Subject: Folding camera drone for our holiday range

Hello,

We sell electronics and toys to beginners, and our customers keep asking for a small camera drone that they can take on a trip. Please design a foldable quadcopter with a camera on the nose. We expect to sell 200,000 a year.

Folded, with its propellers on, it has to go into our 150 x 105 x 60 mm pouch. It should fold and open by hand, without tools or loose pieces, and stay put in both states. We want a take-off mass of 144 g. The four clip-on propeller guards that we sell with it weigh 8 g the set and come on top of that.

One charge of a single 3.7 V lithium cell should give 12 minutes in the air. Customers will buy spare batteries, charge them away from the aircraft with the micro-USB (type B) cable that we already pack, and carry them in a pocket with keys and coins.

The pilot must be able to tilt the nose camera in flight from level to straight down. A second, fixed camera looks at the ground. Both pictures go to a phone. The drone should sense obstacles ahead and on both sides, and have two headlights.

It flies indoors and outdoors in dry, calm weather, from 0 to 40 °C. Beginners crash, so our repair desk must be able to change blades and arms with small hand tools and a soldering iron.

The complete aircraft with one battery may cost us no more than 18 US dollars from the factory. Processes and suppliers are your choice.

Regards,
Product manager, outdoor toys

**Design reasoning**

### What 12 minutes on one cell allows

A 3.7 V, 1,300 mAh pouch holds 4.8 Wh. Over 0.2 h that allows 24 W, so I budget 22 W for hovering.

Large, slow rotors are the way to stay inside it. At 151 g, each of four 118.4 mm rotors lifts 0.37 N, which ideally takes 1.4 W, or 5.5 W in all. The budget therefore asks for 25 % efficiency from cell to air. Small propellers directly on the motors would save the gears, but ideal power rises as diameter falls. At 65 mm and the same efficiency, hovering takes 40 W and the cell lasts 7 minutes.

Brushless motors would turn large propellers directly, but need four three-phase controllers. The 18 dollar limit decides for brushed coreless motors, each with one transistor, and a gear stage.

### Getting 118 mm rotors into the pouch

A rigid propeller laid along a folded front arm would stand 59 mm behind its axis and make the package about 179 mm long. So each blade hinges on its own pin and folds back along the arm.

The arms swing on vertical pivots. Arms that fold downward would have lift working on the hinge, 0.57 N x 76 mm = 43 N·mm at full thrust, and would need a positive lock. On a vertical pivot, lift does not turn the hinge.

Folded front and rear arms overlap in plan. Side by side on one level they would add a 19 mm pod on each flank, and the width would reach about 130 mm. I put them on two levels instead: the front beam's underside is 30 mm above the ground, and the rear blades lie below it, at about 29 mm at most. The front legs sweep through the place of the open rear arms, so the rear pair folds first.

### A motor that lies down

Two stacked levels make pod height expensive. An upright 20 mm motor with floor and lid needs about 22 mm, against 13.8 mm for the pod as drawn. Over two levels that adds 16 mm, and 53.5 mm becomes 70 mm. The 8 x 20 mm motor therefore lies in the 12 mm deep beam and drives the rotor through a bevel pair of 9 and 36 teeth.

At 9,000 rpm a rotor takes 5.4 mN·m, so the motor must give 1.35 mN·m before losses, at 36,000 rpm. The drive is rated for this at 2.4 A a motor. The nylon pinion is pressed on the motor's shaft; the crown gear is acetal. The hardened 1.5 mm rotor shaft runs in two oil-filled bronze bushes, and a lip in the arm's lid takes the thrust. Vents above and below cool the motor. Dry use lets them stay open.

### Holding the arms without a lock

The rotor's reaction can reach 12 N·mm about the pivot. A latch with a button would add several pieces to every arm. Instead, an acetal ring on the arm's root carries a sprung bump that runs under a track in the top shell. At each stop it rests on a 60° flank, still pressed by 0.3 mm. With an estimated 15.5 N/mm the force is 4.7 N, but acetal kept bent loses about half of it, and 2.3 x tan 60° x 4.5 mm = 18 N·mm remain before friction helps. A 35° flank would keep only 7, and an arm that folds in flight drops the aircraft. The bump's tip has a radius of 0.5 mm, since one of 0.8 mm would meet the ridge's edge before so steep a flank. With a friction coefficient of 0.2, a new arm leaves its stop at about 1 N on the pod. One ring suits all four arms, which serves the cost.

### Tilting the camera

The head turns on trunnions between two cheeks. A servo on the axis would be simplest, but it is 16 mm long and a cheek is only 9 mm wide. It stands behind the head and works through a wire rod between two 5.5 mm cranks. Equal cranks give the full 90° without a dead point; the lever on the rod is 4.6 mm at level and never less than 2.9 mm.

Friction from two sponge pads is about 2.5 N·mm, and a 6 g head would add only 0.7 even if its weight lay 12 mm off the axis. The servo is rated at 15. The 0.05 mm play in each rod hole leaves 1.0° to 1.9° of lash, which the pads damp.

### A battery that charges alone

Charger and micro-USB socket sit inside the pack, so a spare needs only the cable. The pack slides in from the tail on rails and latches with a tongue in its floor. Its three contact pads lie 1.1 mm deep in separate windows with 1.2 mm ribs between them, against keys and coins.

Two keys on one ring could still short plus and minus and burn someone, so the plus pad is dead outside the aircraft. The pack feeds the middle pad through 10 kΩ, and a transistor joins the plus pad to the cell only while the aircraft's own 10 kΩ to minus halve the voltage there. A key gives nought or the full voltage, and draws at most 4.2 V / 10 kΩ = 0.4 mA. In hover the transistor's 10 mΩ take 0.35 W of the 22.

### Materials and moulds

At 200,000 a year the plastic pieces are injection moulded, with walls of about 1.1 mm and draft along the pull. Shells, arms and pack are ABS, which is tough and takes screws and ultrasonic welding. Blades are polypropylene, which bends when it hits something. Hubs and link plates are nylon. Contacts are stamped, rotor shafts headed and ground, and bushes sintered. The bores that carry drive torque have closer limits than the rest.

Bought parts are the motors, servo, cell, cameras, Wi-Fi video module, lamps, infrared parts, switch, connectors, foam pads and 52 tapping screws in three sizes. One infrared receiver serves all three emitters.

### Leads, assembly and repair

Motor leads run inside the beam, round the pivot and up through an eye in lid and ring, with slack for folding. They carry up to 5 A and are soldered to the flight board. The smaller leads have keyed plugs, and the front camera's ribbon has a loop for the tilt.

Arms, gimbal, nose, board and pack are built separately. The belly with its gimbal goes on the frame first, then servo, nose, board and arms. The top shell closes everything with four screws, one up through each pivot. A propeller opens with one screw to change its blades. An arm comes out after the four pivot screws and two solder joints.

### Against the brief

- **Folded size, 150 x 105 x 60 mm:** met. It is about 132 x 92 x 53.5 mm over pods, folded blades and link plates.
- **Take-off mass, 144 g:** missed. The estimate is 151 g: shells 45, arms 47, propellers 7, battery 36, boards 8, camera and tilt 8. Thinner walls in shells and arms must save the 7 g; stiffness and filling have to be worked out.
- **12 minutes:** to be tested. At 22 W the cell gives 13 minutes, with little reserve. Near 0 °C it gives less, so the hover power or cell size that still allows 12 has to be worked out.
- **Guards, 8 g:** every pod has places for them. Flight at 159 g is to be tested.
- **Fold by hand, stay put:** no tool or loose piece is needed. The holding torque is 18 N·mm against 12 by calculation, with half the spring's force lost. A moulding error of 0.1 mm in the 0.3 mm would leave only 12, so closer limits from the slot's floor to the track, or a stiffer ring, have to be worked out; spring force and wear are to be tested. The folded blades are loose on their pins and only the pouch keeps them in, so for them staying put is missed. The body needs catches for their tips, outside the open rotors' circles; their shape has to be worked out and their grip tested. The model below has neither these catches nor the thinner walls yet, and must not be released without them.
- **Camera tilt, level to straight down:** met, 90°.
- **Second camera, phone picture, headlights:** provided; picture quality is to be tested.
- **Obstacle sensing on three sides:** emitters face all three; detection is to be tested.
- **Single 3.7 V cell, separate micro-USB charging:** met. At 0.5 A a charge takes at least 2.6 hours.
- **Keys and coins:** to be tested. By calculation a key draws at most 0.4 mA from a pack outside the aircraft.
- **0 to 40 °C:** to be tested, above all for motors and charger.
- **Repair:** met. Blades need a screwdriver; arms also need the soldering iron.
- **18 dollars:** not costed; pieces, bought parts and assembly must be priced before release. Brushed motors, the shared ring and the single receiver serve it.

The main weakness is balance. Even with the cell far aft, the centre of mass is estimated 9 mm ahead of the rotors' middle. Each front rotor then lifts 42 g in hover, of an estimated 58 g at full thrust, while a rear one lifts 33 g. That leaves less control margin in front and must be proved in flight.

design.py (build123d, millimetres) builds the pieces and their assembly, and ends with product, the parts list, where each made piece names the folder of its shop programs. Its other words: bodies: what moves as one, the first standing still; joins: how the copies of a body hold; joints: a tree, each at 0 in the pose drawn; flexible: thin and springy; stops: copies that meet at the end of a range; loops: pins that close a linkage; couples: gears, screws, belts and cables; followers: pushed along until they touch; cables: drawn only; order: each copy with the way it comes from, and how far; show: about six seconds of the product at work; bends: pressed aside as the other moves; limbs: a latch, tab or flap that bends as part of its piece; yearly: how many are made in a year; spec: the ratings, loads, sizes and flows of such a product; drives: what moves each axis; tools: tool points with their payload; balances: it walks, flies, swims or balances; tolerances: datums, sizes and fits that matter, by piece. Part 1 of 3:

FILE: design.py
"""Folding camera quadcopter. The nose points to -y, so the aircraft's left is +x."""

import functools
import math

from build123d import *


# Mouldings
WALL = 1.1
RIB = 1.0
DRAFT, LEAST_DRAFT = 0.8, 0.6
SEAM = 0.1  # gap between neighbouring covers
PLAY = 0.25  # on the diameter of a moulded running fit
PRESS, CRUSH = 0.05, 0.07  # interference on a shaft, and on the flats of an eight-sided seat
DOWEL_D, DOWEL_H, DOWEL_PLAY = 3.1, 0.7, 0.1  # the end of a screw boss that stands in the other half's boss

# Tapping screws: 1.4 throughout, 1.7 in the four pivots
SCREW, PILOT, CLEAR, SINK, BOSS = 1.4, 1.1, 1.6, 3.1, 3.2
PIVOT_SCREW, PIVOT_PILOT, PIVOT_CLEAR, PIVOT_SINK = 1.7, 1.35, 1.9, 3.7
SHORT, LONG, PIVOT_SCREW_L = 4, 5, 10

# Folding arms: pivot on the left side, height of the arm's underside, bearing of the open beam, fold
FRONT_PIVOT, FRONT_Z, FRONT_OPEN, FRONT_FOLD = (22.3, -21), 30, -21, 111
REAR_PIVOT, REAR_Z, REAR_OPEN, REAR_FOLD = (22.7, 44), 7.1, 31, 120
# The arm turns on a spigot of the frame, whose top is screwed to a post of the top shell
PIVOT_D, PIVOT_PLAY, SPIGOT_H, POST_D, END_PLAY, PIVOT_SEAT = 4.2, 0.2, 5.2, 4.0, 0.1, 1.3

# One arm: x runs from the pivot along the beam, z up from the beam's underside
REACH, BEAM_Y, BEAM_W, BEAM_H = 75.5, -7.5, 11, 12
ROOT_R, ROOT_Z0, ROOT_Z1 = 5.2, 4, 10.7
OUTER_KNEE, INNER_KNEE = (11, 5), (15.5, 7)  # where the neck turns into the beam, and its radius
BELLY_RAMP, LID_RAMP = (23, 31.5), (20, 27)
ARM_FLOOR, LID_Z = 1.0, BEAM_H - WALL
POD_R, POD_H, POD_STEP, POD_NOSE, POD_NOSE_R = 9.6, 13.8, 7, 12.5, 6.5
LUG_X, LUG_Y, LUG_D, LUG_H = REACH - 10.6, 6.3, 4.8, 5
GUSSET_W, GUSSET_Y, GUSSET_Z = 1.1, (3.2, 5.4), 6.4  # ties a lug's post to the lid: width, span from the beam's middle, lower end
BEAM_SCREWS = (14.5, 42.6)
VENT_L, VENT_W, VENT_Y = 3.8, 1.5, 2.1
TOP_VENTS, UNDER_VENTS = (51.5, 57.2, 62.9), (54.2, 60.8)
SADDLES = (49.2, 57.5, 64.3)
LEG_X, LEG_L, LEG_W, LEG_TAPER, LEG_HOLLOW = REACH + 4.3, 8.4, 11, 1.9, 19
HOOK_X, HOOK_Y = REACH - 3.6, 3.3

# Pivot disc: an acetal ring, screwed down at the back, whose front rises as a spring; angles from the arm's x axis
DISC_R, DISC_OFFSET, DISC_BORE, DISC_T = 4.9, -0.2, 4.6, 1.2  # the rim is set back, so that the front has room to flatten
DISC_KNEE, DISC_SLOPE = -1, 9  # the spring begins ahead of the screws' heads, which bear on the level part
DISC_SCREW_R, DISC_HOLE_ANGLE, DISC_EYE = 3.6, 132, 1.7  # three holes: two take screws, the third guides the motor's leads
BUMP_ANGLE, BUMP_R, BUMP_X, BUMP_TOP = -32, 0.5, (3.4, 4.5), 3.2
# The bump rides under a track in the top shell, and behind a ridge at each end it presses the arm on its stop
TRACK_R, FLANK, RIDGE_W = (3.3, 6.9), 60, 0.5
BUMP_PRESSED, RIDGE_PRESSED = 0.3, 0.6  # how far the spring is bent at a stop and along the track, and under a ridge

# Rotor drive
MOTOR_D, MOTOR_L, MOTOR_SHAFT, MOTOR_NOSE = 8, 20, 1.0, 5
MOTOR_LEAD = 0.8  # AWG 26, thin-walled
MOTOR_Z, MOTOR_FACE = 5.6, 8.5  # height of its axis; its front face from the rotor's axis
MOTOR_PAD = (12, 2.6, 2)  # sponge under the lid, squeezed by 35 %
MODULE, PINION_TEETH, CROWN_TEETH, FACE_WIDTH, SHIFT, BACKLASH, PRESSURE_ANGLE = 0.4, 9, 36, 2.0, 0.3, 0.08, 20
CROWN_BACK = 3.6  # above the apex of its cone
SHAFT_D, SHAFT_Z0, SHAFT_Z1, SHAFT_CHAMFER = 1.5, 1.1, 17.6, 0.2
CROWN_SEAT_D, CROWN_SEAT_Z, HUB_SEAT_D = 1.6, (4.6, 10), 1.3  # both are knurled; the hub's seat passes freely through the upper bush
BUSH_D, BUSH_BORE, BUSH_L, BUSH_Z = 4.6, 1.54, 2.3, (1.2, 11.1)
LIP_Z, LIP_D, LID_BOSS_Z = (BUSH_Z[1] + BUSH_L, 14.4), 3.4, BUSH_Z[1] + 0.1  # the lid's lip over the upper bush takes the thrust
CROWN_HUB_D, CROWN_HUB_Z = 3.5, (BUSH_Z[0] + BUSH_L + 0.05, BUSH_Z[1] - 0.08)  # the hub meets a bush either way, while the teeth still run free
PLAIN_BORE_BAND, KNURL_BORE_BAND = (-0.04, 0.02), (-0.03, 0.035)  # limits of the moulded bores that carry the drive: on the motor's shaft, and on a knurl

# Propeller, in the arm's heights
HUB_Z, HUB_PLATE, HUB_STEM_D, HUB_TOP = 14.7, (18.1, 19.4), 4.2, 20.9
LINK_Z, LINK_W, LINK_SEAT = (21.8, 23.5), 6.6, 22
PIN_X, PIN_D, PIN_END = 6.8, 2.2, 17.4  # the link's pins pass through the blades and the hub's plate
LINK_DIMPLE = (1.6, 0.15)
EYE_Z, EYE_D, TONGUE_L = (19.5, 21.7), 6.2, 9.3
BLADE_SWING, BLADE_TOE = (123, 112), 3  # from straight out: with the rotation, and against it; stowed blades toe in
# Blade sections: distance from the pin, leading edge (y, z), trailing edge (y, z), camber, thickness
BLADE = [(3.2, 2.5, 20.9, -2.5, 20.2, 0.1, 1.4), (5, 3.8, 21.0, -4.4, 19.1, 0.4, 1.5), (7.5, 5.2, 21.2, -6.6, 17.8, 0.7, 1.5),
         (11, 5.7, 21.2, -8.2, 17.0, 0.9, 1.3), (15, 5.6, 20.9, -8.2, 16.8, 0.9, 1.2), (22, 5.2, 20.3, -7.4, 16.8, 0.8, 1.1),
         (31, 4.7, 19.5, -6.4, 16.7, 0.7, 1.0), (40, 4.1, 18.5, -5.2, 16.6, 0.5, 0.95), (48, 3.5, 17.8, -4.2, 16.5, 0.4, 0.9), (52.5, 3.2, 17.4, -3.5, 16.4, 0.3, 0.9)]
AEROFOIL = [(0, 0.15), (0.025, 0.68), (0.1, 0.93), (0.35, 1), (0.82, 0.86)]  # share of the chord, and of the thickness
BLADE_EDGE = 0.5  # the trailing edge ends in the thinnest land that fills

# Top shell, row by row: y, crown z, valley (x, z), crease (x, z), shoulder (x, z), foot of the side (x, z), roundness
DECK = [(-53, 45.6, 11, 45.7, 20.6, 50.1, 27.0, 47.4, 29.7, 40, 1), (-46, 46.4, 10.6, 46.5, 20.6, 50.6, 27.4, 47.8, 30.3, 40, 1),
        (-40, 47.4, 10.6, 47.4, 19.6, 50.5, 27.9, 47.0, 30.8, 40, 0.75), (-32, 48.4, 10.6, 48.3, 17.9, 50.1, 28.4, 45.7, 30.4, 39.5, 0.35),
        (-20, 49.3, 10, 49.2, 16.6, 49.9, 28.3, 44.8, 29.3, 38, 0.15), (-16.5, 49.6, 9.6, 49.4, 16.1, 49.9, 27.3, 44.9, 28.1, 37, 0.1),
        (-5.5, 50.3, 8.2, 50.1, 13.9, 50.0, 19.8, 46.3, 20.3, 34, 0), (-2, 50.5, 8, 50.3, 13.5, 50.0, 18.8, 46.3, 19.2, 33, 0),
        (5, 50.1, 8, 49.9, 13.3, 49.6, 18.7, 44.9, 19.2, 31, 0), (20, 48.2, 8, 48.0, 13.3, 47.7, 18.7, 41.7, 19.2, 26, 0),
        (40, 45.3, 8, 45.1, 13.3, 44.8, 18.7, 38.0, 19.2, 22, 0), (50, 43.6, 8, 43.4, 13.3, 43.1, 18.7, 35.0, 19.2, 20, 0),
        (55, 41.4, 8, 41.2, 13.3, 40.6, 18.6, 31.6, 19.1, 18, 0), (59, 37.0, 8, 36.7, 13.3, 35.8, 18.4, 26.4, 18.9, 16, 0),
        (62, 30.5, 8, 30.1, 13.3, 29.0, 18.2, 20.5, 18.7, 14, 0), (63.5, 25.5, 8, 25.1, 13.3, 24.0, 18.1, 16.5, 18.6, 12, 0)]
DECK_LINE = [(23.2, -37.8), (22.6, -16), (16.2, -2), (15.9, 62)]
SCOOP = [(1, 50.4, 0.1), (7, 49.7, 1), (34, 46.0, 1), (41, 45.0, 0.1)]  # y, deck z, share of its full size
DIMPLE, DIMPLE_STEPS = (22, -40.8), [(6.6, 48.9), (4.6, 48.3), (2.6, 47.7)]
PINHOLE_Y, PINHOLE_D = -1, 1
PANEL = [(-10.3, -37, 2), (10.3, -37, 2), (7, -11.8, 2), (-7, -11.8, 2)]
PANEL_TOP, PANEL_GAP = (47.9, 49.9), 0.25
PANEL_SEAT, COLLAR_Z = 45.8, 46.2  # the button's flange lies clear of the collar, so that the shell cannot press the switch
RIM_TABS, PACK_RIB_Y = (3, 26), 50
ROOF_Z, ROOF_RAIL_X, ROOF_RAIL_Y = 28.75, (14.3, 15.6), 34  # the rails that guide the battery from above, and keep the rear motors' leads off it

# Seams
LAMP_Z = 41  # also the seam of the nose and the shoulders
WAIST_Z, WAIST_Y, TAIL_Z = 35.5, (-3, 32.3), 28.9
NOSE_SEAM_Y, NOSE_SEAM_R = -45.6, 84
BELLY_Z, KEEL_Z, TAIL_KEEL_Z, BELLY_Y = 11, 4, 5.3, (-37, 15)

# Middle frame
FLANK_X, KEEL_X, KEEL_END, TAIL_Y = 17, 12.8, 51, 59
PANEL_X, FLANK_PANEL = (17.9, 19.1), [(-26.6, 40), (-26, 22.5), (-24, 15.2), (-8.1, 15.2), (1, 24.8), (34, 31.6), (34, 40)]
# Underside of a shoulder: y, middle x, half width, lowest z, fullness
SHOULDER = [(-53, 20.6, 9.1, 31.9, 2), (-46, 20.6, 9.7, 31.3, 2), (-40, 20.6, 10.2, 31.0, 2.1), (-32, 20, 10.4, 30.9, 2.4), (-20, 18.5, 10.7, 30.9, 2.9),
            (-16.5, 17.5, 10.5, 30.9, 2.9), (-5.5, 12, 8.3, 30.9, 3), (-2, 11, 7.9, 30.9, 3)]
BRIDGE_Z = 36.5
FAIRING = [(15, 31), (18.2, 31), (28.9, 40.2), (28.9, 48.6), (19.5, 58.6), (15, 58.6)]
FAIRING_TOP, LUG_UNDER = ((19, 30.3), (29, 24.2)), 6.8
LOUVRE, SLATS = [(20.2, 35.6), (26.6, 41.2), (26.6, 48), (20.2, 54.4)], (40.8, 46.2)
SIDE_PORT_Y, SIDE_PORT_D, PORT_D = 11.6, 4.4, 3.1
FOOT_X, FOOT_Y, FOOT_T = (12.6, 16.1), (-9.5, 39.5), 2.6  # the front and the rear pair
TAIL_VENT, TAIL_PAD = [(2.2, 18.5), (7.2, 18.5), (5.5, 31)], (40, 11, 7.5)
RAIL_X, RAIL_Z, TAIL_RAIL_Y, TUNNEL_X, TAIL_WALL_Z = 7, 13.5, 33, 17.3, ROOF_Z - 0.15
LEAD_IN = 30  # degrees, wherever the battery meets an edge
BELLY_SCREWS, BELLY_PEG, PEG_D = [(3.2, -31), (11, 10.5)], (11.2, -13), 1.5
FLOOR_WINDOWS = [(-8.2, 8.2, -24.8, -15), (-5.5, 5.5, -10, 13)]  # the first lies over the socket of the front camera's ribbon
FRONT_NOTCHES, FRONT_NOTCH_Y, FRONT_NOTCH_Z = [(8.6, 12.65), (-2.6, 6.8)], (-38.3, -35), 28.5  # for the tilt rod and the camera's ribbon
LUG_CORE = (18.9, 55)

# Nose
LAMP_X, LAMP_Y, LAMP_D, LED_D = 20.6, -64.5, 13, 3
BARREL = [(LAMP_Y, 7.45), (-54, 9.0), (-44, 9.8)]  # y and radius
BROW_Y, BROW_TOP, NOSE_BLEND = -56, (45.3, 46.6), 3
FRONT_PORT_Z, FRONT_PORT_TAB = 42.3, 11.5
NOSE_SCREWS = [(9, -52), (25.1, -55.6)]
NOSE_DOWELS = [DOWEL_D, 2.9]  # the inner pair locates the halves, the outer pair has room for shrinkage
NOSE_EAR, NOSE_EAR_Z, NOSE_EAR_W = (20.6, -42), (37.6, 38.7), 5.2
LENS_T, LAMP_STEP, LAMP_STEPS, LAMP_RING = 0.5, (0.8, 0.5), 4, 4.9  # the clear disc, and the stepped cone behind it: width and depth of a step, radius of the first
LAMP_BACK, LED_Z = 3.6, -6  # the back of the cone's wall and the LED's flange, behind the lamp's face

# Belly and cheeks
TILT_Y, TILT_Z, TILT_RANGE = -53, 17.5, 90
CHEEK_X, CHEEK_R, CHEEK_BACK = (17.6, 26.7), 8.8, -37.3
CHEEK_SCREW, CHEEK_PEG = (23.2, -57.2), (21.5, -45)
TRUNNION_D, TRUNNION_X, TRUNNION_PLAY = 4.6, 21, 0.15
TILT_PAD, TILT_PAD_X, PAD_SQUEEZE = (2, 4, 2), 19.9, 0.3  # sponge that presses each trunnion into its seat, and brakes the head with 2.5 N mm
PAD, PAD_D, PAD_Z = (10, -28), 11, 1.5
BELLY_VENTS, BELLY_VENT_W, BELLY_VENT_Y = (-7.2, -3.6, 0, 3.6, 7.2), 1.8, (-22, 5.5)
SIDE_VENTS = [(10.4, -1), (10.4, 4.8)]
DOWN_CAMERA_Y, DOWN_CAMERA_W = 10.3, 6.5
VIDEO, VIDEO_Y, VIDEO_Z = (19, 26, 0.8), -8.5, 6.4  # the Wi-Fi video module's board, its middle and its underside
RIBBON_SOCKET, RIBBON_PLUG, RIBBON_Y = (7.5, 2.6, 0.9), (8.5, 4.5, 1.4), VIDEO[1] / 2 - 2.25  # 24 ways at 0.4, pressed on from above

# Gimbal, about the tilt axis
HEAD_Z, HEAD_W, HEAD_H, HEAD_Y = 5.4, 21.4, 17, (-12, 6.5)
FACE_W, FACE_H, FACE_T, WINDOW_W, WINDOW_H, WINDOW_R, LENS_X = 17, 12.6, 1.1, 10, 9, 1.4, 1.7
WHEEL_R, WHEEL_X = 7.5, (12.8, 17.3)
ROLL_D, ROLL_Z, YOKE_Z, YOKE_T = 10.4, -14.7, (-13.9, -10.1), 9.6
PANE, PANE_T, HOOD_STEPS = (WINDOW_W - 0.1, WINDOW_H - 0.1), 1.0, 7
HEAD_RIBS, HEAD_RIB_PITCH = 7, 1.7
GIMBAL_SCREWS = [(-5.1, HEAD_Z), (0, -10.7)]
CAMERA_Y, CAMERA_W = -7.6, 8.5  # front and side of the sensor block

# Tilt drive
CRANK, ROD_D, ROD_X, ROD_PLAY = 5.5, 0.8, 12, 0.05
ROD_BEND, ROD_LEGS, ROD_HOOK = 0.9, (2.9, 3), 1.9  # centre-line radius; reach of the leg in the gimbal and of the leg in the horn; the hook inside the wheel
KEEPER_Y, KEEPER_Z = -29, 38  # a rib of the frame beside the rod, which keeps its leg in the horn
SERVO_Y, SERVO_Z, SERVO_X, SERVO_W, SERVO_L = -31, 31.5, (-7.5, 8.5), 8.2, 16.2
SERVO_EAR_X, SERVO_EAR, HORN_X = (3.5, 4.5), 2.8, (9.7, 10.8)
SERVO_TOP = SERVO_Z + SERVO_W / 2
CRADLE_X, CLAMP_SCREW, CLAMP_Z, CLAMP_T = (-6.4, 7), (4, -40.5), 41, 1.2
CLAMP_SPRING = 0.2  # the clamp bends up by this on the servo

# Flight board
BOARD_Z, BOARD_T, BOARD_X, BOARD_Y = 32.5, 1.0, 15, (-25.5, 29.5)
BOARD_TOP = BOARD_Z + BOARD_T
BOARD_SCREWS, BRACKET_T = [(12, -19.5), (12, 3)], 1.5
SWITCH_Y, SWITCH_H, SWITCH_TRAVEL, PLUNGER_D = -20.5, 5, 0.25, 3.5
# Keyed sockets, Molex PicoBlade 1.25: middle, pins, and whether the row runs along y
SOCKETS = {"nose": (0, -14, 6, False), "servo": (7.8, -21, 3, True), "receiver": (-7, -21, 3, True), "video": (-10.2, -2.2, 4, False)}
# The motors' leads carry up to 5 A, and are soldered in plated holes: the middle of each pair
MOTOR_PADS, MOTOR_PITCH, MOTOR_HOLE = {"front left": (10.6, -16), "front right": (-10.6, -16), "rear left": (10.6, 16), "rear right": (-10.6, 16)}, 2.4, 0.9
SOCKET_PITCH, SOCKET_H, SOCKET_FLOOR, SOCKET_OFFSET, PLUG_TOP = 1.25, 4.2, 1.7, 0.45, 5.7
SOCKET_PIN, PIN_TIP, SOCKET_HOLE, PLUG_GRIP = 0.42, 3.8, 0.5, 0.01
BAROMETER, FOAM = (7.4, 3.2), (4.5, 4.5, 4)
EMITTER_X, EMITTER_HOLES_X, EMITTER_HOLE, LED_PITCH, LED_LEG = 12.6, 8.3, 0.7, 2.54, 0.5
AERIAL, AERIAL_D, AERIAL_HOLE, AERIAL_BEND = (0, 28), 0.5, 0.6, 1.5
AERIAL_LEGS = (5.5, 18, 10)  # up, aft and to the left: a quarter wave above the board
CONTACT_X, CONTACT_W, CONTACT_T, CONTACT_SLOT = 6.4, 4, 0.3, (4.4, 1.0)  # plus and minus; the third, in the middle, recognises the aircraft
CONTACT_ROOT, CONTACT_FOOT, CONTACT_SLOPE, CONTACT_TIP, CONTACT_R = 6.5, 2.2, 21, 30, 0.75  # y of its leg; flat under the board; slopes of leaf and tip; bend radius

# Battery pack
PACK_X, PACK_Y, PACK_Z, PACK_WALL = 15.5, (-13, 63.8), (RAIL_Z + 0.1, 28.6), 1.1
PACK_TOP = PACK_Z[1] - PACK_WALL
PACK_FLOOR, PACK_NOSE = PACK_Z[0] + PACK_WALL, (1, 0.6)  # lead-in of its nose at the sides, and above and below
KEY_X, KEY_W, KEY_H, KEY_L = 5, 1.2, 1.2, 20  # a rib under its nose: upside down, the pack stops at the mouth
EAR_X, EAR_Y, THUMB_Z = 17.3, (61.2, 62.4), 7.6  # the ears and the latch's tab, by which it is drawn out
CELL, CELL_Y, BED_T, BUMPER = (25, 50, 10), 10, 2, (22, 1, 7)  # the cell lies on foam tape, far aft against the weight of the nose, behind a foam strip
CELL_Z, BULKHEAD_Z, CELL_RIBS = PACK_FLOOR + BED_T, 24.5, (18, 52)
CHARGER, CHARGER_Y, CHARGER_PEG, CHARGER_HOLE = (28, 18), -2.7, 11.8, 1.6  # the board's size and middle, and its pegs
CELL_PADS, CELL_PAD_Y, CONTACT_PAD = (9.5, -9.5, -5.4), 3.6, (CONTACT_W + 0.8, 8)  # plus, minus and thermistor are soldered on the parts' side, away from the lid
CHARGER_VENTS = (-2.6, 0, 2.6)
LATCH_Y, LATCH_W, LATCH_T, LATCH_BARB, LATCH_LIFT = (41, 61.7), 10.4, (1.9, 1.2), 1.25, 5  # it tapers from root to tip; 4 N free the pack
LATCH_ROOT = 5  # the thick floor ahead of it


# ---------------------------------------------------------------- drafted and turned features

TOP, SIDE, FRONT = Plane.XY, Plane.YZ, Plane.XZ  # FRONT's heights run toward the nose


def lean(height, draft=DRAFT):
    return abs(height) * math.tan(math.radians(draft))


def ramp(height):
    """The length of a lead-in of that height."""
    return height / math.tan(math.radians(LEAD_IN))


def polar(r, angle, about=(0, 0)):
    return about[0] + r * math.cos(math.radians(angle)), about[1] + r * math.sin(math.radians(angle))


def rect(x0, x1, y0, y1, r=0):
    return [(x0, y0, r), (x1, y0, r), (x1, y1, r), (x0, y1, r)]


def centred(x, y, w, h, r=0):
    return rect(x - w / 2, x + w / 2, y - h / 2, y + h / 2, r)


def across(half):
    """A whole outline from its +x half."""
    return half + [(-p[0], *p[1:]) for p in reversed(half)]


def corners(points, grow):
    """The polygon (x, y, corner radius) moved out by grow; each corner is a point, or the three points of its arc."""
    spots = [Vector(p[0], p[1]) for p in points]
    hand = math.copysign(1, sum(a.cross(b).Z for a, b in zip(spots, spots[1:] + spots[:1])))
    found = []
    for k, spot in enumerate(spots):
        a, b = (spot - spots[k - 1]).normalized(), (spots[(k + 1) % len(spots)] - spot).normalized()
        na, nb = Vector(a.Y, -a.X) * hand, Vector(b.Y, -b.X) * hand
        mitre, bulge = (na + nb) / (1 + na.dot(nb)), math.copysign(1, a.cross(b).Z * hand)
        if len(points[k]) < 3 or not points[k][2]:
            found.append([spot + mitre * grow])
            continue
        r = bulge * max(points[k][2] + bulge * grow, 0.15)
        centre = spot + mitre * (grow - r)
        found.append([centre + n * r for n in (na, mitre.normalized(), nb)])
    return found


def belt(*wheels):
    """The outline that runs anticlockwise round circles (x, y, r); a negative r is a hollow bend."""
    def outline(grow):
        normals = []
        for a, b in zip(wheels, wheels[1:] + wheels[:1]):
            span = Vector(b[0] - a[0], b[1] - a[1])
            normals.append(math.degrees(math.atan2(span.Y, span.X) - math.acos((a[2] - b[2]) / span.length)))
        found = []
        for (x, y, r), start, end in zip(wheels, normals[-1:] + normals, normals):
            wrap = (end - start) % 360 - 360 * (r < 0)
            found.append([Vector(polar(r + grow, start + wrap * f, (x, y))) for f in (0, 0.5, 1)])
        return found
    return outline


def stroke(path, width):
    """The outline of a line of that width along path."""
    spots = [Vector(p) for p in path]
    normals = [Vector(b.Y - a.Y, a.X - b.X).normalized() for a, b in zip(spots, spots[1:])]
    mitres = [(a + b) * (width / 2 / (1 + a.dot(b))) for a, b in zip(normals[:1] + normals, normals + normals[-1:])]
    return [(p.X, p.Y) for p in [s + m for s, m in zip(spots, mitres)] + [s - m for s, m in zip(spots, mitres)][::-1]]


def prism(outline, *levels, on=TOP):
    """An extrusion whose outline stands out by grow at each (height, grow): drafts and chamfers, in true planes and cones."""
    rings = [[[on.from_local_coords((p.X, p.Y, height)) for p in corner] for corner in (outline(grow) if callable(outline) else corners(outline, grow))]
             for height, grow in levels]
    faces = []
    for ring in (rings[0], rings[-1]):
        arcs = [Edge.make_three_point_arc(*corner) for corner in ring if len(corner) == 3]
        faces.append(Face(Wire(arcs + [Edge.make_line(ring[k - 1][-1], corner[0]) for k, corner in enumerate(ring)])))
    for low, high in zip(rings, rings[1:]):
        for k, (a, b) in enumerate(zip(low, high)):
            faces.append(Face(Wire.make_polygon([low[k - 1][-1], a[0], b[0], high[k - 1][-1]])))
            if len(a) == 3:
                arc, other = Edge.make_three_point_arc(*a), Edge.make_three_point_arc(*b)
                if (arc.arc_center - other.arc_center).cross(on.z_dir).length > 1e-6:
                    faces.append(Face.make_surface_from_curves(arc, other))
                    continue
                axis = Axis(arc.arc_center, (a[1] - a[0]).cross(a[2] - a[1]).normalized())
                faces.append(Face.revolve(Edge.make_line(a[0], b[0]), math.degrees(arc.length / arc.radius), axis))
    return Solid(Shell(faces))


def drafted(outline, base, tip, draft=DRAFT, grow=0, on=TOP):
    """A rib, pad or pocket: its size holds at base, and it narrows toward tip."""
    return prism(outline, (base, grow), (tip, grow - lean(tip - base, draft)), on=on)


def sketched(outline, plane, grow=0):
    """The sketch of an outline, in lines and arcs."""
    ring = outline(grow) if callable(outline) else corners(outline, grow)
    with BuildSketch(plane, mode=Mode.PRIVATE) as sketch:
        with BuildLine():
            for before, corner in zip(ring[-1:] + ring, ring):
                Line(before[-1], corner[0])
                if len(corner) == 3:
                    ThreePointArc(*corner)
        make_face()
    return sketch.sketch


def straight(outline, start, end, grow=0, on=TOP):
    """An extrusion without draft, between two heights over a plane."""
    with BuildPart(mode=Mode.PRIVATE) as feature:
        extrude(sketched(outline, on.offset(start), grow), end - start, dir=on.z_dir)
    return feature.solid()


def turned(profile, x=0, y=0, on=TOP):
    """A revolve of (radius, height) about the normal of a plane at x, y; a third number rounds that corner."""
    centre = on.from_local_coords((x, y, 0))
    with BuildPart(mode=Mode.PRIVATE) as feature:
        revolve(sketched(profile, Plane(centre, x_dir=on.x_dir, z_dir=-on.y_dir)), Axis(centre, on.z_dir))
    return feature.solid()


def peg(x, y, d, base, tip, draft=DRAFT, on=TOP):
    """A boss, pin or hole: d across at base, narrowing toward tip."""
    return turned([(0, base), (d / 2, base), (d / 2 - lean(tip - base, draft), tip), (0, tip)], x, y, on)


def seat(x, y, d, mouth, floor, on=TOP):
    """A round seat or pilot hole without draft, with a lead-in at its mouth."""
    lead = math.copysign(min(0.3, d / 8), floor - mouth)
    return turned([(0, mouth - lead), (d / 2 + abs(lead), mouth - lead), (d / 2 + abs(lead), mouth), (d / 2, mouth + lead), (d / 2, floor), (0, floor)], x, y, on)


def crush_seat(x, y, d, mouth, floor):
    """An eight-sided seat for a part of diameter d, which it grips with its flats."""
    lead = math.copysign(0.3, floor - mouth)
    octagon = [polar((d - CRUSH) / 2 / math.cos(math.pi / 8), 22.5 + 45 * k, (x, y)) for k in range(8)]
    return prism(octagon, (mouth - lead, 0.2), (mouth, 0.2), (mouth + lead, 0), (floor, 0))


def screw_way(x, y, outside, head, through, sink=SINK, clear=CLEAR, on=TOP):
    """Counterbore from outside down to the face under the head, and the clearance hole on to through."""
    return turned([(0, outside), (sink / 2 + lean(head - outside), outside), (sink / 2, head), (clear / 2, head), (clear / 2, through), (0, through)], x, y, on)


def dowel(x, y, seam, tip, d=DOWEL_D, on=TOP):
    """The end of a screw boss, which stands out of the seam and locates the other half."""
    back = math.copysign(0.25, seam - tip)
    return turned([(0, seam), (d / 2, seam), (d / 2, tip + back), (d / 2 - 0.25, tip), (0, tip)], x, y, on)


def beyond(points):
    """All on one side of a line (y, z), right across the aircraft; the points close the outline."""
    return straight(points, -70, 70, on=SIDE)


def pair(*solids):
    """Features of the left side, and their mirror images."""
    return [*solids, *(s.mirror(Plane.YZ) for s in solids)]


def both_sides(spots):
    return [(side * x, y) for x, y in spots for side in (1, -1)]


def common(first, *others):
    for other in others:
        first = Part() + first.intersect(other)
    return first


def evenly(rows, count, steps):
    """Rows at even distances, on curves through the given ones that never overshoot them."""
    rates = [[(v - u) / h for u, v in zip(a, b)] for a, b, h in zip(rows, rows[1:], steps)]
    slopes = [rates[0], *([2 * p * q / (p + q) if p * q > 0 else 0 for p, q in zip(a, b)] for a, b in zip(rates, rates[1:])), rates[-1]]
    found = []
    for i in range(count):
        s, k = i * sum(steps) / (count - 1), 0
        while k < len(steps) - 1 and s > steps[k]:
            s, k = s - steps[k], k + 1
        t, h = s / steps[k], steps[k]
        found.append([(1 + 2 * t) * (1 - t) ** 2 * a + t * (1 - t) ** 2 * h * p + t * t * (3 - 2 * t) * b + t * t * (t - 1) * h * q
                      for a, b, p, q in zip(rows[k], rows[k + 1], slopes[k], slopes[k + 1])])
    return found


def bowed(a, b, rise, way):
    """A gentle curve from a to b that stands out by rise in its middle."""
    return Edge.make_bezier(a, (a + b) / 2 + way.normalized() * 2 * rise, b)


# ---------------------------------------------------------------- top shell

def at_pivot(pivot, z, angle):
    return Location((*pivot, z), (0, 0, angle))


# Each pivot of the left side: where it is, the floor and the roof of its slot, and the bump's bearing at both stops
PIVOTS = [(FRONT_PIVOT, FRONT_Z + ROOT_Z0 - END_PLAY, LAMP_Z, (FRONT_OPEN + BUMP_ANGLE, FRONT_OPEN + BUMP_ANGLE + FRONT_FOLD)),
          (REAR_PIVOT, REAR_Z + ROOT_Z0 - END_PLAY, REAR_Z + ROOT_Z1 + 0.3, (REAR_OPEN - BUMP_ANGLE, REAR_OPEN - BUMP_ANGLE - REAR_FOLD))]
SHELF_Z, LUG_TOP, FAIRING_Z = PIVOTS[0][1], PIVOTS[1][1], PIVOTS[1][2]


@functools.cache
def deck(inset=0.0):
    """The back of the aircraft as one solid, or the same sunk by inset."""
    rows = evenly(DECK, 44, [math.hypot(b[0] - a[0], b[1] - a[1], b[6] - a[6]) for a, b in zip(DECK, DECK[1:])])
    sections = []
    for k, (y, crown, vx, vz, cx, cz, sx, sz, fx, fz, full) in enumerate(rows):
        a, b = rows[max(k - 1, 0)], rows[min(k + 1, len(rows) - 1)]
        down, inward = (inset * math.hypot(1, (b[i] - a[i]) / (b[0] - a[0])) for i in (1, 6))
        crown, vx, vz, cx, cz = crown - down, vx + 0.3 * inset * full, vz - down, cx - 0.3 * inset * (1 - full), cz - down
        sx, sz, fx, fz = sx - inward * (0.95 - 0.25 * full), sz - down * (0.5 + 0.2 * full), fx - inward, fz - inset
        top = [(0.5 * vx, 0.75 * crown + 0.25 * vz), (vx, vz), ((vx + cx) / 2, vz + (cz - vz) * (0.5 + 0.2 * full)), (cx, cz)]
        edges = [Edge.make_spline([Vector(x, y, z) for x, z in [(-x, z) for x, z in top[::-1]] + [(0, crown)] + top], parameters=list(range(9)))]
        for s in (1, -1):
            crease, shoulder, foot = Vector(s * cx, y, cz), Vector(s * sx, y, sz), Vector(s * fx, y, fz)
            for p, q, bow in ((crease, shoulder, 0.012 + 0.088 * full), (shoulder, foot, 0.1 * full)):
                edges.append(bowed(p, q, bow * (q - p).length, Vector(s * (p.Z - q.Z), 0, s * (q.X - p.X))))
        sections.append(Wire([*edges, Edge.make_line((fx, y, fz), (-fx, y, fz))]))
    return Solid.make_loft(sections)


def nose_zone(grow):
    """All that lies ahead of the curved seam behind the lamps."""
    r, slope = NOSE_SEAM_R + grow, lean(13)
    return turned([(0, LAMP_Z - 13), (r - slope, LAMP_Z - 13), (r, LAMP_Z), (r - slope, LAMP_Z + 13), (0, LAMP_Z + 13)], 0, NOSE_SEAM_Y - NOSE_SEAM_R)


def waist_end(z):
    """The frame's flanks end in a face that leans forward."""
    return WAIST_Y[1] - (z - BELLY_Z) * lean(1, 2)


def under_rim():
    """All that lies under the top shell's rim."""
    return beyond([(-90, -10), (-90, LAMP_Z), (WAIST_Y[0] - 0.2, LAMP_Z), (WAIST_Y[0], WAIST_Z), (waist_end(WAIST_Z) + SEAM, WAIST_Z),
                   (waist_end(WAIST_Z) + SEAM + 0.3, TAIL_Z), (waist_end(FAIRING_Z) + 4 * SEAM, FAIRING_Z), (TAIL_Y + 0.3, FAIRING_Z), (TAIL_Y + 0.5, TAIL_Z), (90, TAIL_Z), (90, -10)])


def tail_opening():
    return drafted(rect(-TUNNEL_X - SEAM, TUNNEL_X + SEAM, 25, 75), FAIRING_Z - 2, ROOF_Z, LEAST_DRAFT)


def fairing_roof(sunk):
    (x0, z0), (x1, z1) = FAIRING_TOP
    slope = (z1 - z0) / (x1 - x0)
    return straight([(x, z0 + slope * (x - x0) - sunk * math.hypot(1, slope)) for x in (10, 35)] + [(35, 0), (10, 0)], -70, 0, on=FRONT)


def fairing(inset):
    return common(drafted(FAIRING, FAIRING_Z - 1 - inset, 34, grow=-inset), fairing_roof(inset))


def scoop(grow=0.0):
    """The long air scoop along each edge of the deck."""
    sections = []
    for y, z, size in SCOOP:
        x = 13.2 - 3.8 * size
        sections.append(Wire.make_polygon([(p.X, y + math.copysign(grow, y - 20) * (size < 1), p.Y) for (p,) in corners(
            [(x - 0.4, z + 2), (x + 0.2, z - 1.7 * size), (14.6, z - 0.1 - 0.9 * size), (15, z + 2)], grow)]))
    return Solid.make_loft(sections, ruled=True)


def louvre_recess():
    """The framed recess on a fairing, less its two slats."""
    return straight(LOUVRE, 20, 35).cut(fairing_roof(0.4), *[straight(stroke([(19, y - 2.5), (25.2, y + 2.4)], 1.7), 19, 36) for y in SLATS])


def side_ports():
    """The seats of the two side emitters, which widen toward the skin."""
    return pair(turned([(0, 15), (PORT_D / 2, 15), (PORT_D / 2, 17.5), (SIDE_PORT_D / 2, 17.6), (SIDE_PORT_D / 2, 21), (0, 21)], SIDE_PORT_Y, WAIST_Z, on=SIDE))


def shell_room(inset):
    with BuildPart() as room:
        add([deck(inset), *pair(*fairing(inset).solids())])
        add(pair(scoop(inset), peg(*DIMPLE, DIMPLE_STEPS[0][0] + 1 + 2 * inset, 52, DIMPLE_STEPS[-1][1] - inset, 12)), mode=Mode.SUBTRACT)
    return room.part


def detent_track(pivot, floor, ends):
    """The face that the pivot disc's bump rides under, with a ridge just before each end of the swing"""
    free, flank = floor + ROOT_Z1 - ROOT_Z0 + BUMP_TOP, math.radians(FLANK)  # the spring holds the arm down on the slot's floor
    track, ridge, top = free - BUMP_PRESSED, free - RIDGE_PRESSED, free + 12
    foot = track + BUMP_R * (1 / math.cos(flank) - 1)  # the flank's height over the middle of the seated bump
    crest = (foot - ridge) / math.tan(flank)
    profile = [(-lean(12), top), (0, foot), (crest, ridge), (crest + RIDGE_W, ridge), (crest + RIDGE_W + 1.4, track + 0.1), (crest + RIDGE_W + 1.4, top)]
    sense = math.copysign(1, ends[1] - ends[0])
    ridges = [straight([(s * u, z) for u, z in profile], 2, 9, on=Plane((*pivot, 0), x_dir=(*polar(1, end + 90), 0), z_dir=(*polar(1, end), 0))) for end, s in zip(ends, (sense, -sense))]
    fan = straight([pivot, *[polar(12, angle, pivot) for angle in (ends[0] + 12 * sense, sum(ends) / 2, ends[1] - 12 * sense)]], track, top)
    ring = turned([(TRACK_R[0], ridge - 1), (TRACK_R[1], ridge - 1), (TRACK_R[1] + lean(12), top - 1), (TRACK_R[0] - lean(12), top - 1)], *pivot)
    return common(Part() + [fan, *ridges], ring)


def panel_opening():
    return drafted(PANEL, PANEL_SEAT - 1, 52, 1, 0.05)


def make_top_shell():
    with BuildPart() as shell:
        add([deck(), *pair(*fairing(0).solids())])
        with BuildPart(mode=Mode.SUBTRACT):
            add(shell_room(WALL))
            # Tracks and bosses of the pivots, collar of the button
            add([s for pivot, floor, _, ends in PIVOTS for s in pair(*detent_track(pivot, floor, ends).solids())], mode=Mode.SUBTRACT)
            add([*pair(*[peg(*pivot, POST_D, roof, 55, -LEAST_DRAFT) for pivot, _, roof, _ in PIVOTS]), drafted(PANEL, 52, COLLAR_Z, 1, 1.3)], mode=Mode.SUBTRACT)
            # Ribs that hold the battery down, and that carry the tabs on the rim
            add([drafted(centred(0, PACK_RIB_Y, 40, RIB + 0.45), 46, ROOF_Z - 1, LEAST_DRAFT), *pair(drafted(rect(*ROOF_RAIL_X, ROOF_RAIL_Y, TAIL_Y + 3), ROOF_Z - 1, 46, -LEAST_DRAFT)),
                 *pair(*[drafted(rect(14.7, 22, y - 0.72, y + 0.72), 50, WAIST_Z - 0.1, LEAST_DRAFT) for y in RIM_TABS])], mode=Mode.SUBTRACT)
        add([under_rim(), nose_zone(SEAM), tail_opening()], mode=Mode.SUBTRACT)
        add(pair(*[peg(*pivot, POST_D, roof, floor + SPIGOT_H, LEAST_DRAFT) for pivot, floor, roof, _ in PIVOTS],
                 *[straight(rect(14.95, 16.05, y - 0.55, y + 0.55), WAIST_Z, WAIST_Z - 1.2) for y in RIM_TABS]))
        # Panel lines, scoops, louvres and the stepped dimples
        lines = [straight(stroke([(s * x, y) for x, y in DECK_LINE], 0.55), 31.5, 55).cut(Pos(0, -0.15, -0.3) * deck()) for s in (1, -1)]
        add([*lines, *pair(scoop(), *louvre_recess().solids(), *[peg(*DIMPLE, d, z, 53, -3) for d, z in DIMPLE_STEPS])], mode=Mode.SUBTRACT)
        add([panel_opening(), *side_ports(), peg(0, PINHOLE_Y, PINHOLE_D, 48, 52, 0),  # the pinhole vents the barometer
             *pair(*[seat(*pivot, PIVOT_PILOT, floor + SPIGOT_H, floor - PIVOT_SEAT + PIVOT_SCREW_L + 0.7) for pivot, floor, _, _ in PIVOTS])], mode=Mode.SUBTRACT)
    return shell.part


def panel_slab(sunk):
    (y0, *_), (y1, *_) = PANEL[0][1:], PANEL[2][1:]
    slope = (PANEL_TOP[1] - PANEL_TOP[0]) / (y1 - y0)
    return straight([(y, PANEL_TOP[0] + slope * (y - y0) - sunk) for y in (-45, 0)] + [(0, 30), (-45, 30)], -20, 20, on=SIDE)


def button_room(inset):
    return common(drafted(PANEL, PANEL_SEAT - 2, 52, 1, 0.03 - PANEL_GAP - inset), panel_slab(inset))


def make_power_button():
    """The outlined panel; its stem is pressed on the switch, and its flange lies under the shell's collar."""
    top = BOARD_TOP + SWITCH_H
    with BuildPart() as button:
        add([common(drafted(PANEL, PANEL_SEAT, 52, 1, -PANEL_GAP), panel_slab(0)), straight(PANEL, PANEL_SEAT - 1, PANEL_SEAT, 0.7)])
        add(button_room(WALL), mode=Mode.SUBTRACT)
        add(peg(0, SWITCH_Y, PLUNGER_D + 2.2, top - 1.1, 48.6, -LEAST_DRAFT))
        add([crush_seat(0, SWITCH_Y, PLUNGER_D, top - 1.1, top), peg(0, SWITCH_Y, PLUNGER_D - 0.8, top - 0.1, 47.9, LEAST_DRAFT)], mode=Mode.SUBTRACT)
    return button.part


# ---------------------------------------------------------------- nose

def barrel(inset):
    (y0, r0), (y1, r1), (y2, r2) = BARREL
    y0, r0 = y0 + inset, r0 + 0.16 * inset
    a, b, c = Vector(LAMP_X + r0 - inset, y0, LAMP_Z), Vector(LAMP_X + r1 - inset, y1, LAMP_Z), Vector(LAMP_X + r2 - inset, y2, LAMP_Z)
    ends = [Vector(LAMP_X, y, LAMP_Z) for y in (y2, y0)]
    face = Face(Wire([Edge.make_three_point_arc(a, b, c), Edge.make_line(c, ends[0]), Edge.make_line(*ends), Edge.make_line(ends[1], a)]))
    return Solid.revolve(face, 360, Axis(ends[1], (0, 1, 0))).rotate(Axis(ends[1], (0, 1, 0)), 90)


def brow(inset):
    """The bridge between the lamps."""
    back = BARREL[-1][0] + inset
    return straight([(BROW_Y + 0.1, BRIDGE_Z, 1.6), (BROW_Y, LAMP_Z, 40), (BROW_Y + 0.1, BROW_TOP[0], 1.6), (back, BROW_TOP[1]), (back, BRIDGE_Z)], -LAMP_X + 3, LAMP_X - 3, -inset, on=SIDE)


def between(y0, y1):
    """A slice across the nose, drafted both ways from its seam."""
    slope = lean(10, LEAST_DRAFT)
    return beyond([(y0 + slope, LAMP_Z - 10), (y1 - slope, LAMP_Z - 10), (y1, LAMP_Z), (y1 - slope, LAMP_Z + 10), (y0 + slope, LAMP_Z + 10), (y0, LAMP_Z)])


def lamp_bores():
    """The port in the brow, and in each barrel the seat of the clear disc, the stepped cone and the seat of the LED."""
    (width, depth), face, bore = LAMP_STEP, -LAMP_Y, LED_D / 2 + 0.03
    steps = [p for k in range(LAMP_STEPS) for p in ((LAMP_RING - width * k, face - LENS_T - depth * k - 0.04), (LAMP_RING - width * k - 0.1, face - LENS_T - depth * (k + 1) + 0.04))]
    cone = turned([(0, face + 1), (LAMP_D / 2 + 0.05, face + 1), (LAMP_D / 2 + 0.05, face - LENS_T), *steps, (bore, steps[-1][1] - 0.05), (bore, face + LED_Z), (0, face + LED_Z)], LAMP_X, LAMP_Z, on=FRONT)
    return [peg(0, FRONT_PORT_Z, PORT_D, -BROW_Y - 2.6, -BROW_Y + 1, 0, on=FRONT), *pair(cone)]


def lamp_room():
    """The hollow of the left barrel, with a pillar for the LED's flange to stop on."""
    pillar = prism(rect(LAMP_X - 2.5, LAMP_X + 2.5, LAMP_Y, LAMP_Y - LED_Z - 1), (LAMP_Z - 10, lean(10, LEAST_DRAFT)), (LAMP_Z, 0), (LAMP_Z + 10, lean(10, LEAST_DRAFT)))
    return common(barrel(WALL), between(LAMP_Y + LAMP_BACK, -30)).cut(pillar)


@functools.cache
def nose():
    """Both halves of the nose as one hollow body."""
    with BuildPart() as part:
        add([brow(0), *pair(barrel(0))])
        fillet([e for e in part.edges().filter_by(GeomType.BSPLINE) if abs(e.center().X) < LAMP_X - 4], NOSE_BLEND)
        add([brow(WALL), *pair(*lamp_room().solids())], mode=Mode.SUBTRACT)
        add(nose_zone(0), mode=Mode.INTERSECT)
        add(peg(0, FRONT_PORT_Z, PORT_D + 1.9, -BROW_Y - 0.5, -BROW_Y + 0.25, 0, on=FRONT))
        add(lamp_bores(), mode=Mode.SUBTRACT)
    return part.part


def nose_underside(grow=0.0):
    """All below the nose's seam, which steps up to pass through the port."""
    half = FRONT_PORT_TAB / 2
    return Part() + [straight(rect(-40, 40, -75, -30), 20, LAMP_Z), drafted(rect(-half, half, -60, BROW_Y + 2.5), LAMP_Z, FRONT_PORT_Z, 5, grow)]


def nose_body():
    return Part() + [brow(0.5), *pair(barrel(0.5))]


def make_nose_top():
    with BuildPart() as top:
        add(nose())
        add(common(Part() + [peg(x, y, BOSS, LAMP_Z, 52, -DRAFT) for x, y in both_sides(NOSE_SCREWS)], nose_body()))
        add(nose_underside(0.05), mode=Mode.SUBTRACT)
        add(pair(*[dowel(x, y, LAMP_Z, LAMP_Z - DOWEL_H, d) for (x, y), d in zip(NOSE_SCREWS, NOSE_DOWELS)]))
        add([seat(x, y, PILOT, LAMP_Z - DOWEL_H, LAMP_Z + 3) for x, y in both_sides(NOSE_SCREWS)], mode=Mode.SUBTRACT)
    return top.part


def nose_ear():
    """A pillar at the seam, and the ear that reaches from it over a boss of the frame"""
    x, y = NOSE_EAR
    plan = rect(x - NOSE_EAR_W / 2, x + NOSE_EAR_W / 2, -50, y + NOSE_EAR_W / 2, 0.8)
    return [drafted(plan, *NOSE_EAR_Z[::-1], -DRAFT), common(drafted(plan, NOSE_EAR_Z[1], 30, -DRAFT), nose_body(), nose_zone(0))]

def nose_screw_ways():
    return [screw_way(x, y, 29, LAMP_Z - DOWEL_H - WALL, LAMP_Z - DOWEL_H) for x, y in both_sides(NOSE_SCREWS)]


def make_nose_bottom():
    with BuildPart() as bottom:
        add(common(nose(), nose_underside()))
        add(common(Part() + [peg(x, y, SINK + 1.9, LAMP_Z, 30, -DRAFT) for x, y in both_sides(NOSE_SCREWS)], nose_body()))
        add(pair(*nose_ear()))
        add([*nose_screw_ways(), *pair(peg(*NOSE_EAR, CLEAR, 37, 40, 0), *[peg(x, y, DOWEL_D + DOWEL_PLAY, LAMP_Z - DOWEL_H, LAMP_Z + 0.1, 0) for x, y in NOSE_SCREWS])], mode=Mode.SUBTRACT)
    return bottom.part


def make_lamp_lens():
    """The clear disc that closes a headlight."""
    with BuildPart() as lens:
        with BuildSketch():
            Circle(LAMP_D / 2)
        extrude(amount=LENS_T)
    return lens.part


# ---------------------------------------------------------------- middle frame

@functools.cache
def shoulder(inset=0.0):
    """The underside of the left shoulder, which carries the barrel of the lamp on to the front pivot."""
    rows = evenly(SHOULDER, 18, [b[0] - a[0] for a, b in zip(SHOULDER, SHOULDER[1:])])
    sections = []
    for y, x, half, low, full in rows:
        turns = [math.pi * k / 8 for k in range(9)]
        spots = [Vector(x + (half - inset) * math.copysign(abs(math.cos(t)) ** (2 / full), math.cos(t)) * (1 - 0.01 * math.sin(t)), y,
                        LAMP_Z + 0.3 - (LAMP_Z + 0.3 - low - inset) * abs(math.sin(t)) ** (2 / full) * (0 < k < 8)) for k, t in enumerate(turns)]
        ways = [Vector(-0.04, 0, -1) * 4, Vector(-0.04, 0, 1) * 4]
        sections.append(Wire([Edge.make_spline(spots, ways, parameters=list(range(9)), scale=False), Edge.make_line(spots[-1], spots[0])]))
    return Solid.make_loft(sections)


def on_arm(pivot, angle, hand, points):
    """Points of an arm's plan, for the arm at that bearing."""
    c, s = math.cos(math.radians(angle)), math.sin(math.radians(angle))
    return [(pivot[0] + x * c - hand * y * s, pivot[1] + x * s + hand * y * c) for x, y in points]


def neck_edges():
    """The straight outer and inner edges of the arm's neck, each from the root outward."""
    root, outer, _, _, inner = BEAM_PLAN(0)
    return [(p.X, p.Y) for p in (root[2], outer[0])], [(p.X, p.Y) for p in (root[0], inner[2])]


def along(edge, *shares):
    (x0, y0), (x1, y1) = edge
    return [(x0 + f * (x1 - x0), y0 + f * (y1 - y0)) for f in shares]


def front_slot(grow=0.0):
    """Above the shelf: the open arm stops on the front end of this slot."""
    stop = on_arm(FRONT_PIVOT, FRONT_OPEN, 1, [(3, BEAM_EDGES[0]), (40, BEAM_EDGES[0])])
    return drafted([(13, stop[0][1]), *stop, (60, WAIST_Y[0]), (13, WAIST_Y[0])], SHELF_Z - 6 * grow, 50, -LEAST_DRAFT, grow)


def fold_stop():
    """The folded front arm lies against this prow, which also closes the slot."""
    (x0, y0), (x1, y1) = on_arm(FRONT_PIVOT, FRONT_OPEN + FRONT_FOLD, 1, along(neck_edges()[1], 0.15, 0.6))
    y2 = WAIST_Y[0] - 0.35
    return drafted([(x0, y0), (x1, y1), (18.7, y2), (17.5, y2), (x1 - 1.4, y1 + 0.3), (x0 - 0.9, y0 + 0.8)], SHELF_Z - 0.5, LAMP_Z - 0.3, LEAST_DRAFT, 0.03)


def rear_stops():
    """The pillars at both ends of a rear slot: the folded and the open arm lie against them."""
    outer, inner = neck_edges()
    folded, opened = on_arm(REAR_PIVOT, REAR_OPEN - REAR_FOLD, -1, along(inner, 0.05, 0.5)), on_arm(REAR_PIVOT, REAR_OPEN, -1, along(outer, 0.12, 1))
    plans = [(16.6, 30), (folded[1][0], 30), folded[1], folded[0], (16.6, folded[0][1])], [(16.6, opened[0][1]), *opened, (16.6, opened[1][1] + 3)]
    return [common(drafted(plan, LUG_TOP - 0.1, FAIRING_Z - SEAM, LEAST_DRAFT, 0.02), drafted(FAIRING, LUG_TOP - 0.1, FAIRING_Z, LEAST_DRAFT, -0.1)) for plan in plans]


def hull(inset, profile):
    """The flanks and the chamfered keel, cut to a side view."""
    section = across([(KEEL_X, KEEL_Z), (FLANK_X, BELLY_Z), (FLANK_X + lean(34, LEAST_DRAFT), BELLY_Z + 34)])
    return common(straight(section, -80, 50, -inset, on=FRONT), straight(profile, -30, 30, -inset, on=SIDE))


def tub(inset):
    front, step = BELLY_Y[0], BELLY_Y[1] + SEAM
    return hull(inset, [(front, BELLY_Z), (step, BELLY_Z), (step + 0.1, TAIL_KEEL_Z), (KEEL_END, TAIL_KEEL_Z), (TAIL_Y, 9.5), (TAIL_Y + lean(35, LEAST_DRAFT), 45),
                        (front - lean(34, LEAST_DRAFT), BELLY_Z + 34)])


def flank_panel():
    """The raised panel on each flank."""
    low = FLANK_PANEL[2][1]
    slope = (PANEL_X[1] - PANEL_X[0]) / (WAIST_Z - low)
    return common(straight(across([(PANEL_X[0] + slope * (z - low), z) for z in (12, 42)]), -40, 40, on=FRONT), straight(FLANK_PANEL, -25, 25, on=SIDE))


def over_rim():
    """All that lies over the frame's rim, and behind its flanks over the rear lugs."""
    rim = WAIST_Z - SEAM
    return beyond([(-90, 70), (-90, LAMP_Z), (WAIST_Y[0] - 0.3, LAMP_Z), (WAIST_Y[0] - SEAM, rim), (waist_end(rim), rim), (waist_end(LUG_TOP), LUG_TOP), (90, LUG_TOP), (90, 70)])


def behind_flanks():
    return beyond([(waist_end(0), 0), (90, 0), (90, 40), (waist_end(40), 40)])


def over_bridge():
    return drafted(rect(-17.4, 17.4, -60, -30.5), BRIDGE_Z + WALL, 50, -DRAFT)


def shoulder_room(inset):
    return shoulder(inset).cut(front_slot(inset), straight(rect(-1, 40, -25, 10), 20, 50), straight(rect(-1, 17.3, BELLY_Y[0] - 0.6, 0), 20, 50))


def bracket(y, reach, low, high):
    """The solid block of a bracket of the flight board; its steel comes up through a window in the floor."""
    return prism(rect(9.2, reach, y - 3, y + 3), *[(z, -lean(z - BELLY_Z + 1, LEAST_DRAFT)) for z in (low, high)])


def bracket_windows():
    """The brackets' undersides are the battery's roof, with a lead-in at their rear edges."""
    rise = BRACKET_T / 2
    roofs = [beyond([(y - 4, 0), (y - 4, ROOF_Z), (y + 2.8 - ramp(rise), ROOF_Z), (y + 2.8 + ramp(rise), ROOF_Z + 2 * rise), (y + 5, 0)]) for _, y in BOARD_SCREWS]
    return pair(*[common(bracket(y, 15.9, BELLY_Z - 1, BOARD_Z), roof).solid() for (_, y), roof in zip(BOARD_SCREWS, roofs)])


def battery_rails():
    """The battery slides on these from the sill to its stop, and between the tunnel's linings; the front rail begins with a ramp."""
    end, drop = BELLY_Y[1] + 1, RAIL_Z - BELLY_Z - WALL
    front = common(drafted(rect(RAIL_X - 0.6, RAIL_X + 0.6, PACK_Y[0] - 1, end), BELLY_Z + 0.5, RAIL_Z + 1), beyond([(-20, 0), (-20, RAIL_Z), (end - ramp(drop), RAIL_Z), (end + ramp(drop), RAIL_Z - 2 * drop), (20, 0)]))
    lining = drafted(rect(PACK_X + 0.2, FLANK_X - 0.5, WAIST_Y[1], TAIL_Y), BELLY_Z - 0.7, TAIL_WALL_Z, LEAST_DRAFT)
    return [front.solid(), lining, common(drafted(rect(RAIL_X - 0.65, RAIL_X + 0.65, TAIL_RAIL_Y, TAIL_Y - 0.7), TAIL_KEEL_Z + 0.5, RAIL_Z, LEAST_DRAFT), tub(0.4)).solid()]


def key_way():
    return drafted(centred(KEY_X, TAIL_Y, KEY_W + 0.8, 4), PACK_Z[0] - KEY_H - 0.3, PACK_Z[0], -5)


def rod_keeper():
    x = FRONT_NOTCHES[0][1] + 0.02
    return drafted(rect(x, x + WALL + 0.3, BELLY_Y[0] + 0.3, KEEPER_Y), KEEPER_Z, BELLY_Z + 0.5, -LEAST_DRAFT, -0.1)


def front_notches():
    return [drafted(rect(*span, *FRONT_NOTCH_Y), FRONT_NOTCH_Z, 45, -DRAFT) for span in FRONT_NOTCHES]


def lug_cores():
    return pair(peg(*LUG_CORE, 3, FAIRING_Z, LUG_UNDER + 2.4))


def spigot(pivot, floor):
    """An arm's bearing, with a lead-in; the arm's bore has the same draft."""
    r, top = PIVOT_D / 2, floor + SPIGOT_H
    return turned([(0, floor - 0.5), (r, floor - 0.5), (r - lean(SPIGOT_H + 0.2, LEAST_DRAFT), top - 0.3), (r - 0.2, top), (0, top)], *pivot)


def pivot_screw_ways():
    profile = [(0, -6), (PIVOT_SINK / 2 + lean(6 - PIVOT_SEAT), -6), (PIVOT_SINK / 2, -PIVOT_SEAT), (PIVOT_CLEAR / 2 + lean(SPIGOT_H + PIVOT_SEAT, LEAST_DRAFT), -PIVOT_SEAT),
               (PIVOT_CLEAR / 2, SPIGOT_H + 0.1), (0, SPIGOT_H + 0.1)]
    return pair(*[turned(profile, *pivot, on=TOP.offset(floor)) for pivot, floor, _, _ in PIVOTS])


def foot(x, y, top):
    """A fin to stand on."""
    return common(drafted(centred(x, y, FOOT_T + 0.6, 30), top, 0, 3), straight([(y - 1.5 - 0.7 * top, top), (y - 1.5, 0), (y + 1.5, 0), (y + 1.5 + 0.5 * top, top)], 0, 30, on=SIDE))


def servo_cradle():
    low, back = SERVO_TOP - SERVO_L, SERVO_Y + SERVO_W / 2
    side = [(BELLY_Y[0] + 0.5, BELLY_Z + 0.5), (back + 1.4, BELLY_Z + 0.5), (back + 1.2, low + 4), (back + 0.17, low + 4), (back + 0.1, low),
            (back - SERVO_W - 0.1, low), (back - SERVO_W - 0.17, low + 4), (BELLY_Y[0] + 0.5, low + 4)]
    return [common(straight(side, x - 1, x + 1, on=SIDE), drafted(centred(x, SERVO_Y, 1.25, 30), BELLY_Z, 30, LEAST_DRAFT)) for x in CRADLE_X]


def make_middle_frame():
    with BuildPart() as frame:
        add([tub(0), flank_panel(), *pair(shoulder(), peg(PANEL_X[0] - 0.4, -11.5, 3.6, 32, 21.5, 2)), straight(rect(-14, 14, -50, BELLY_Y[0] + 0.5), BRIDGE_Z, BRIDGE_Z + WALL)])
        add(over_rim(), mode=Mode.SUBTRACT)
        # The tail: walls of the battery's tunnel, and the lugs of the rear pivots with their stops and feet
        lug = prism([(12, FAIRING[0][1]), *FAIRING[1:-1], (12, FAIRING[-1][1])], (LUG_UNDER, -1.7), (LUG_TOP - 1.8, -0.13), (LUG_TOP, -0.1))
        tunnel = drafted(rect(-TUNNEL_X, TUNNEL_X, WAIST_Y[1] - 2, TAIL_Y), LUG_TOP, TAIL_WALL_Z, LEAST_DRAFT)
        add([common(tunnel, behind_flanks()), *pair(*common(Part() + [lug, *rear_stops()], behind_flanks()).solids(), *foot(FOOT_X[1], FOOT_Y[1], LUG_UNDER + 0.1).solids()),
             drafted(centred(0, TAIL_PAD[0], *TAIL_PAD[1:], 0.6), TAIL_KEEL_Z + 0.5, TAIL_KEEL_Z - 0.7, 10)])
        add([tub(WALL), straight(rect(-FLANK_X + WALL, FLANK_X - WALL, TAIL_Y - 3, TAIL_Y + 3), RAIL_Z - 0.1, 30, 0.01),
             *pair(*shoulder_room(WALL).solids(), front_slot()), nose_zone(SEAM), over_bridge()], mode=Mode.SUBTRACT)
        # Spigots of the pivots, bosses for the nose and the servo's clamp
        add(pair(fold_stop(), *[spigot(pivot, floor) for pivot, floor, _, _ in PIVOTS],
                 peg(*NOSE_EAR, BOSS + 0.2, 31.8, NOSE_EAR_Z[0]), peg(*CLAMP_SCREW, BOSS + 0.2, BRIDGE_Z + 0.5, CLAMP_Z)))
        # Rails and end stop of the battery, keeper of the tilt rod, cradle of the servo, brackets of the board
        add([*pair(*battery_rails()), rod_keeper(),
             drafted(rect(-RAIL_X - 0.7, RAIL_X + 0.7, PACK_Y[0] - 1.2, PACK_Y[0] + 0.14), BELLY_Z + 0.5, 19, LEAST_DRAFT), *servo_cradle(),
             *pair(*[s for x, y in BOARD_SCREWS for s in (bracket(y, 16.8, BELLY_Z + 0.5, ROOF_Z + BRACKET_T), peg(x, y, BOSS + 0.4, ROOF_Z + 0.5, BOARD_Z))])])
        add([*bracket_windows(), key_way(), *front_notches(), *lug_cores(), *side_ports(), *pivot_screw_ways(), *[straight(rect(*window, 1), BELLY_Z - 1, BELLY_Z + 1.2) for window in FLOOR_WINDOWS],
             *pair(straight(TAIL_VENT, TAIL_KEEL_Z - 1, TAIL_KEEL_Z + 1.2), seat(*NOSE_EAR, PILOT, NOSE_EAR_Z[0], NOSE_EAR_Z[0] - 4.5), seat(*CLAMP_SCREW, PILOT, CLAMP_Z, CLAMP_Z - 3.5),
                   *[seat(x, y, PILOT, BOARD_Z, ROOF_Z - 0.1) for x, y in BOARD_SCREWS], seat(*BELLY_PEG, PEG_D + DOWEL_PLAY, BELLY_Z, BELLY_Z + 1.2),
                   *[peg(x, y, CLEAR, BELLY_Z - 1, BELLY_Z + 1.2, 0) for x, y in BELLY_SCREWS])], mode=Mode.SUBTRACT)
    return frame.part


# ---------------------------------------------------------------- belly and cheeks

CHEEK_SIDE = [(TILT_Y - CHEEK_R, TILT_Z - CHEEK_R, CHEEK_R - 0.2), (-30, TILT_Z - CHEEK_R), (-30, TILT_Z + CHEEK_R), (TILT_Y - CHEEK_R, TILT_Z + CHEEK_R, CHEEK_R - 0.2)]
CHEEK_PLAN = [(CHEEK_X[0], -66), (CHEEK_X[1], -66), (CHEEK_X[1], -44), (17, -33), (9.6, -33), (CHEEK_X[0], -40)]
TILT_PAD_Z = TILT_Z + TRUNNION_D / 2 + TILT_PAD[2] * (1 - PAD_SQUEEZE)


def cheek_back(z):
    return CHEEK_BACK - (z - BELLY_Z) * lean(1)


def cheek_plan(inset):
    return prism(CHEEK_PLAN, *[(TILT_Z + dz, -inset - lean(dz)) for dz in (-15, 0, 10)])


def cheek(inset):
    """The left cheek, whole: its lower half belongs to the belly, its upper half is the cap."""
    side = prism(CHEEK_SIDE, (8, -inset), (CHEEK_X[1] - 2.8 - 0.4 * inset, -inset), (CHEEK_X[1] + 0.2, -3 - 1.4 * inset), on=SIDE)
    back = [(cheek_back(z) - inset - 2 * lean(min(z - TILT_Z, 0)) * bool(inset), z) for z in (0, TILT_Z, 30) if inset or z != TILT_Z]
    return common(side, cheek_plan(inset), beyond([(-80, 0), *back, (-80, 30)]))
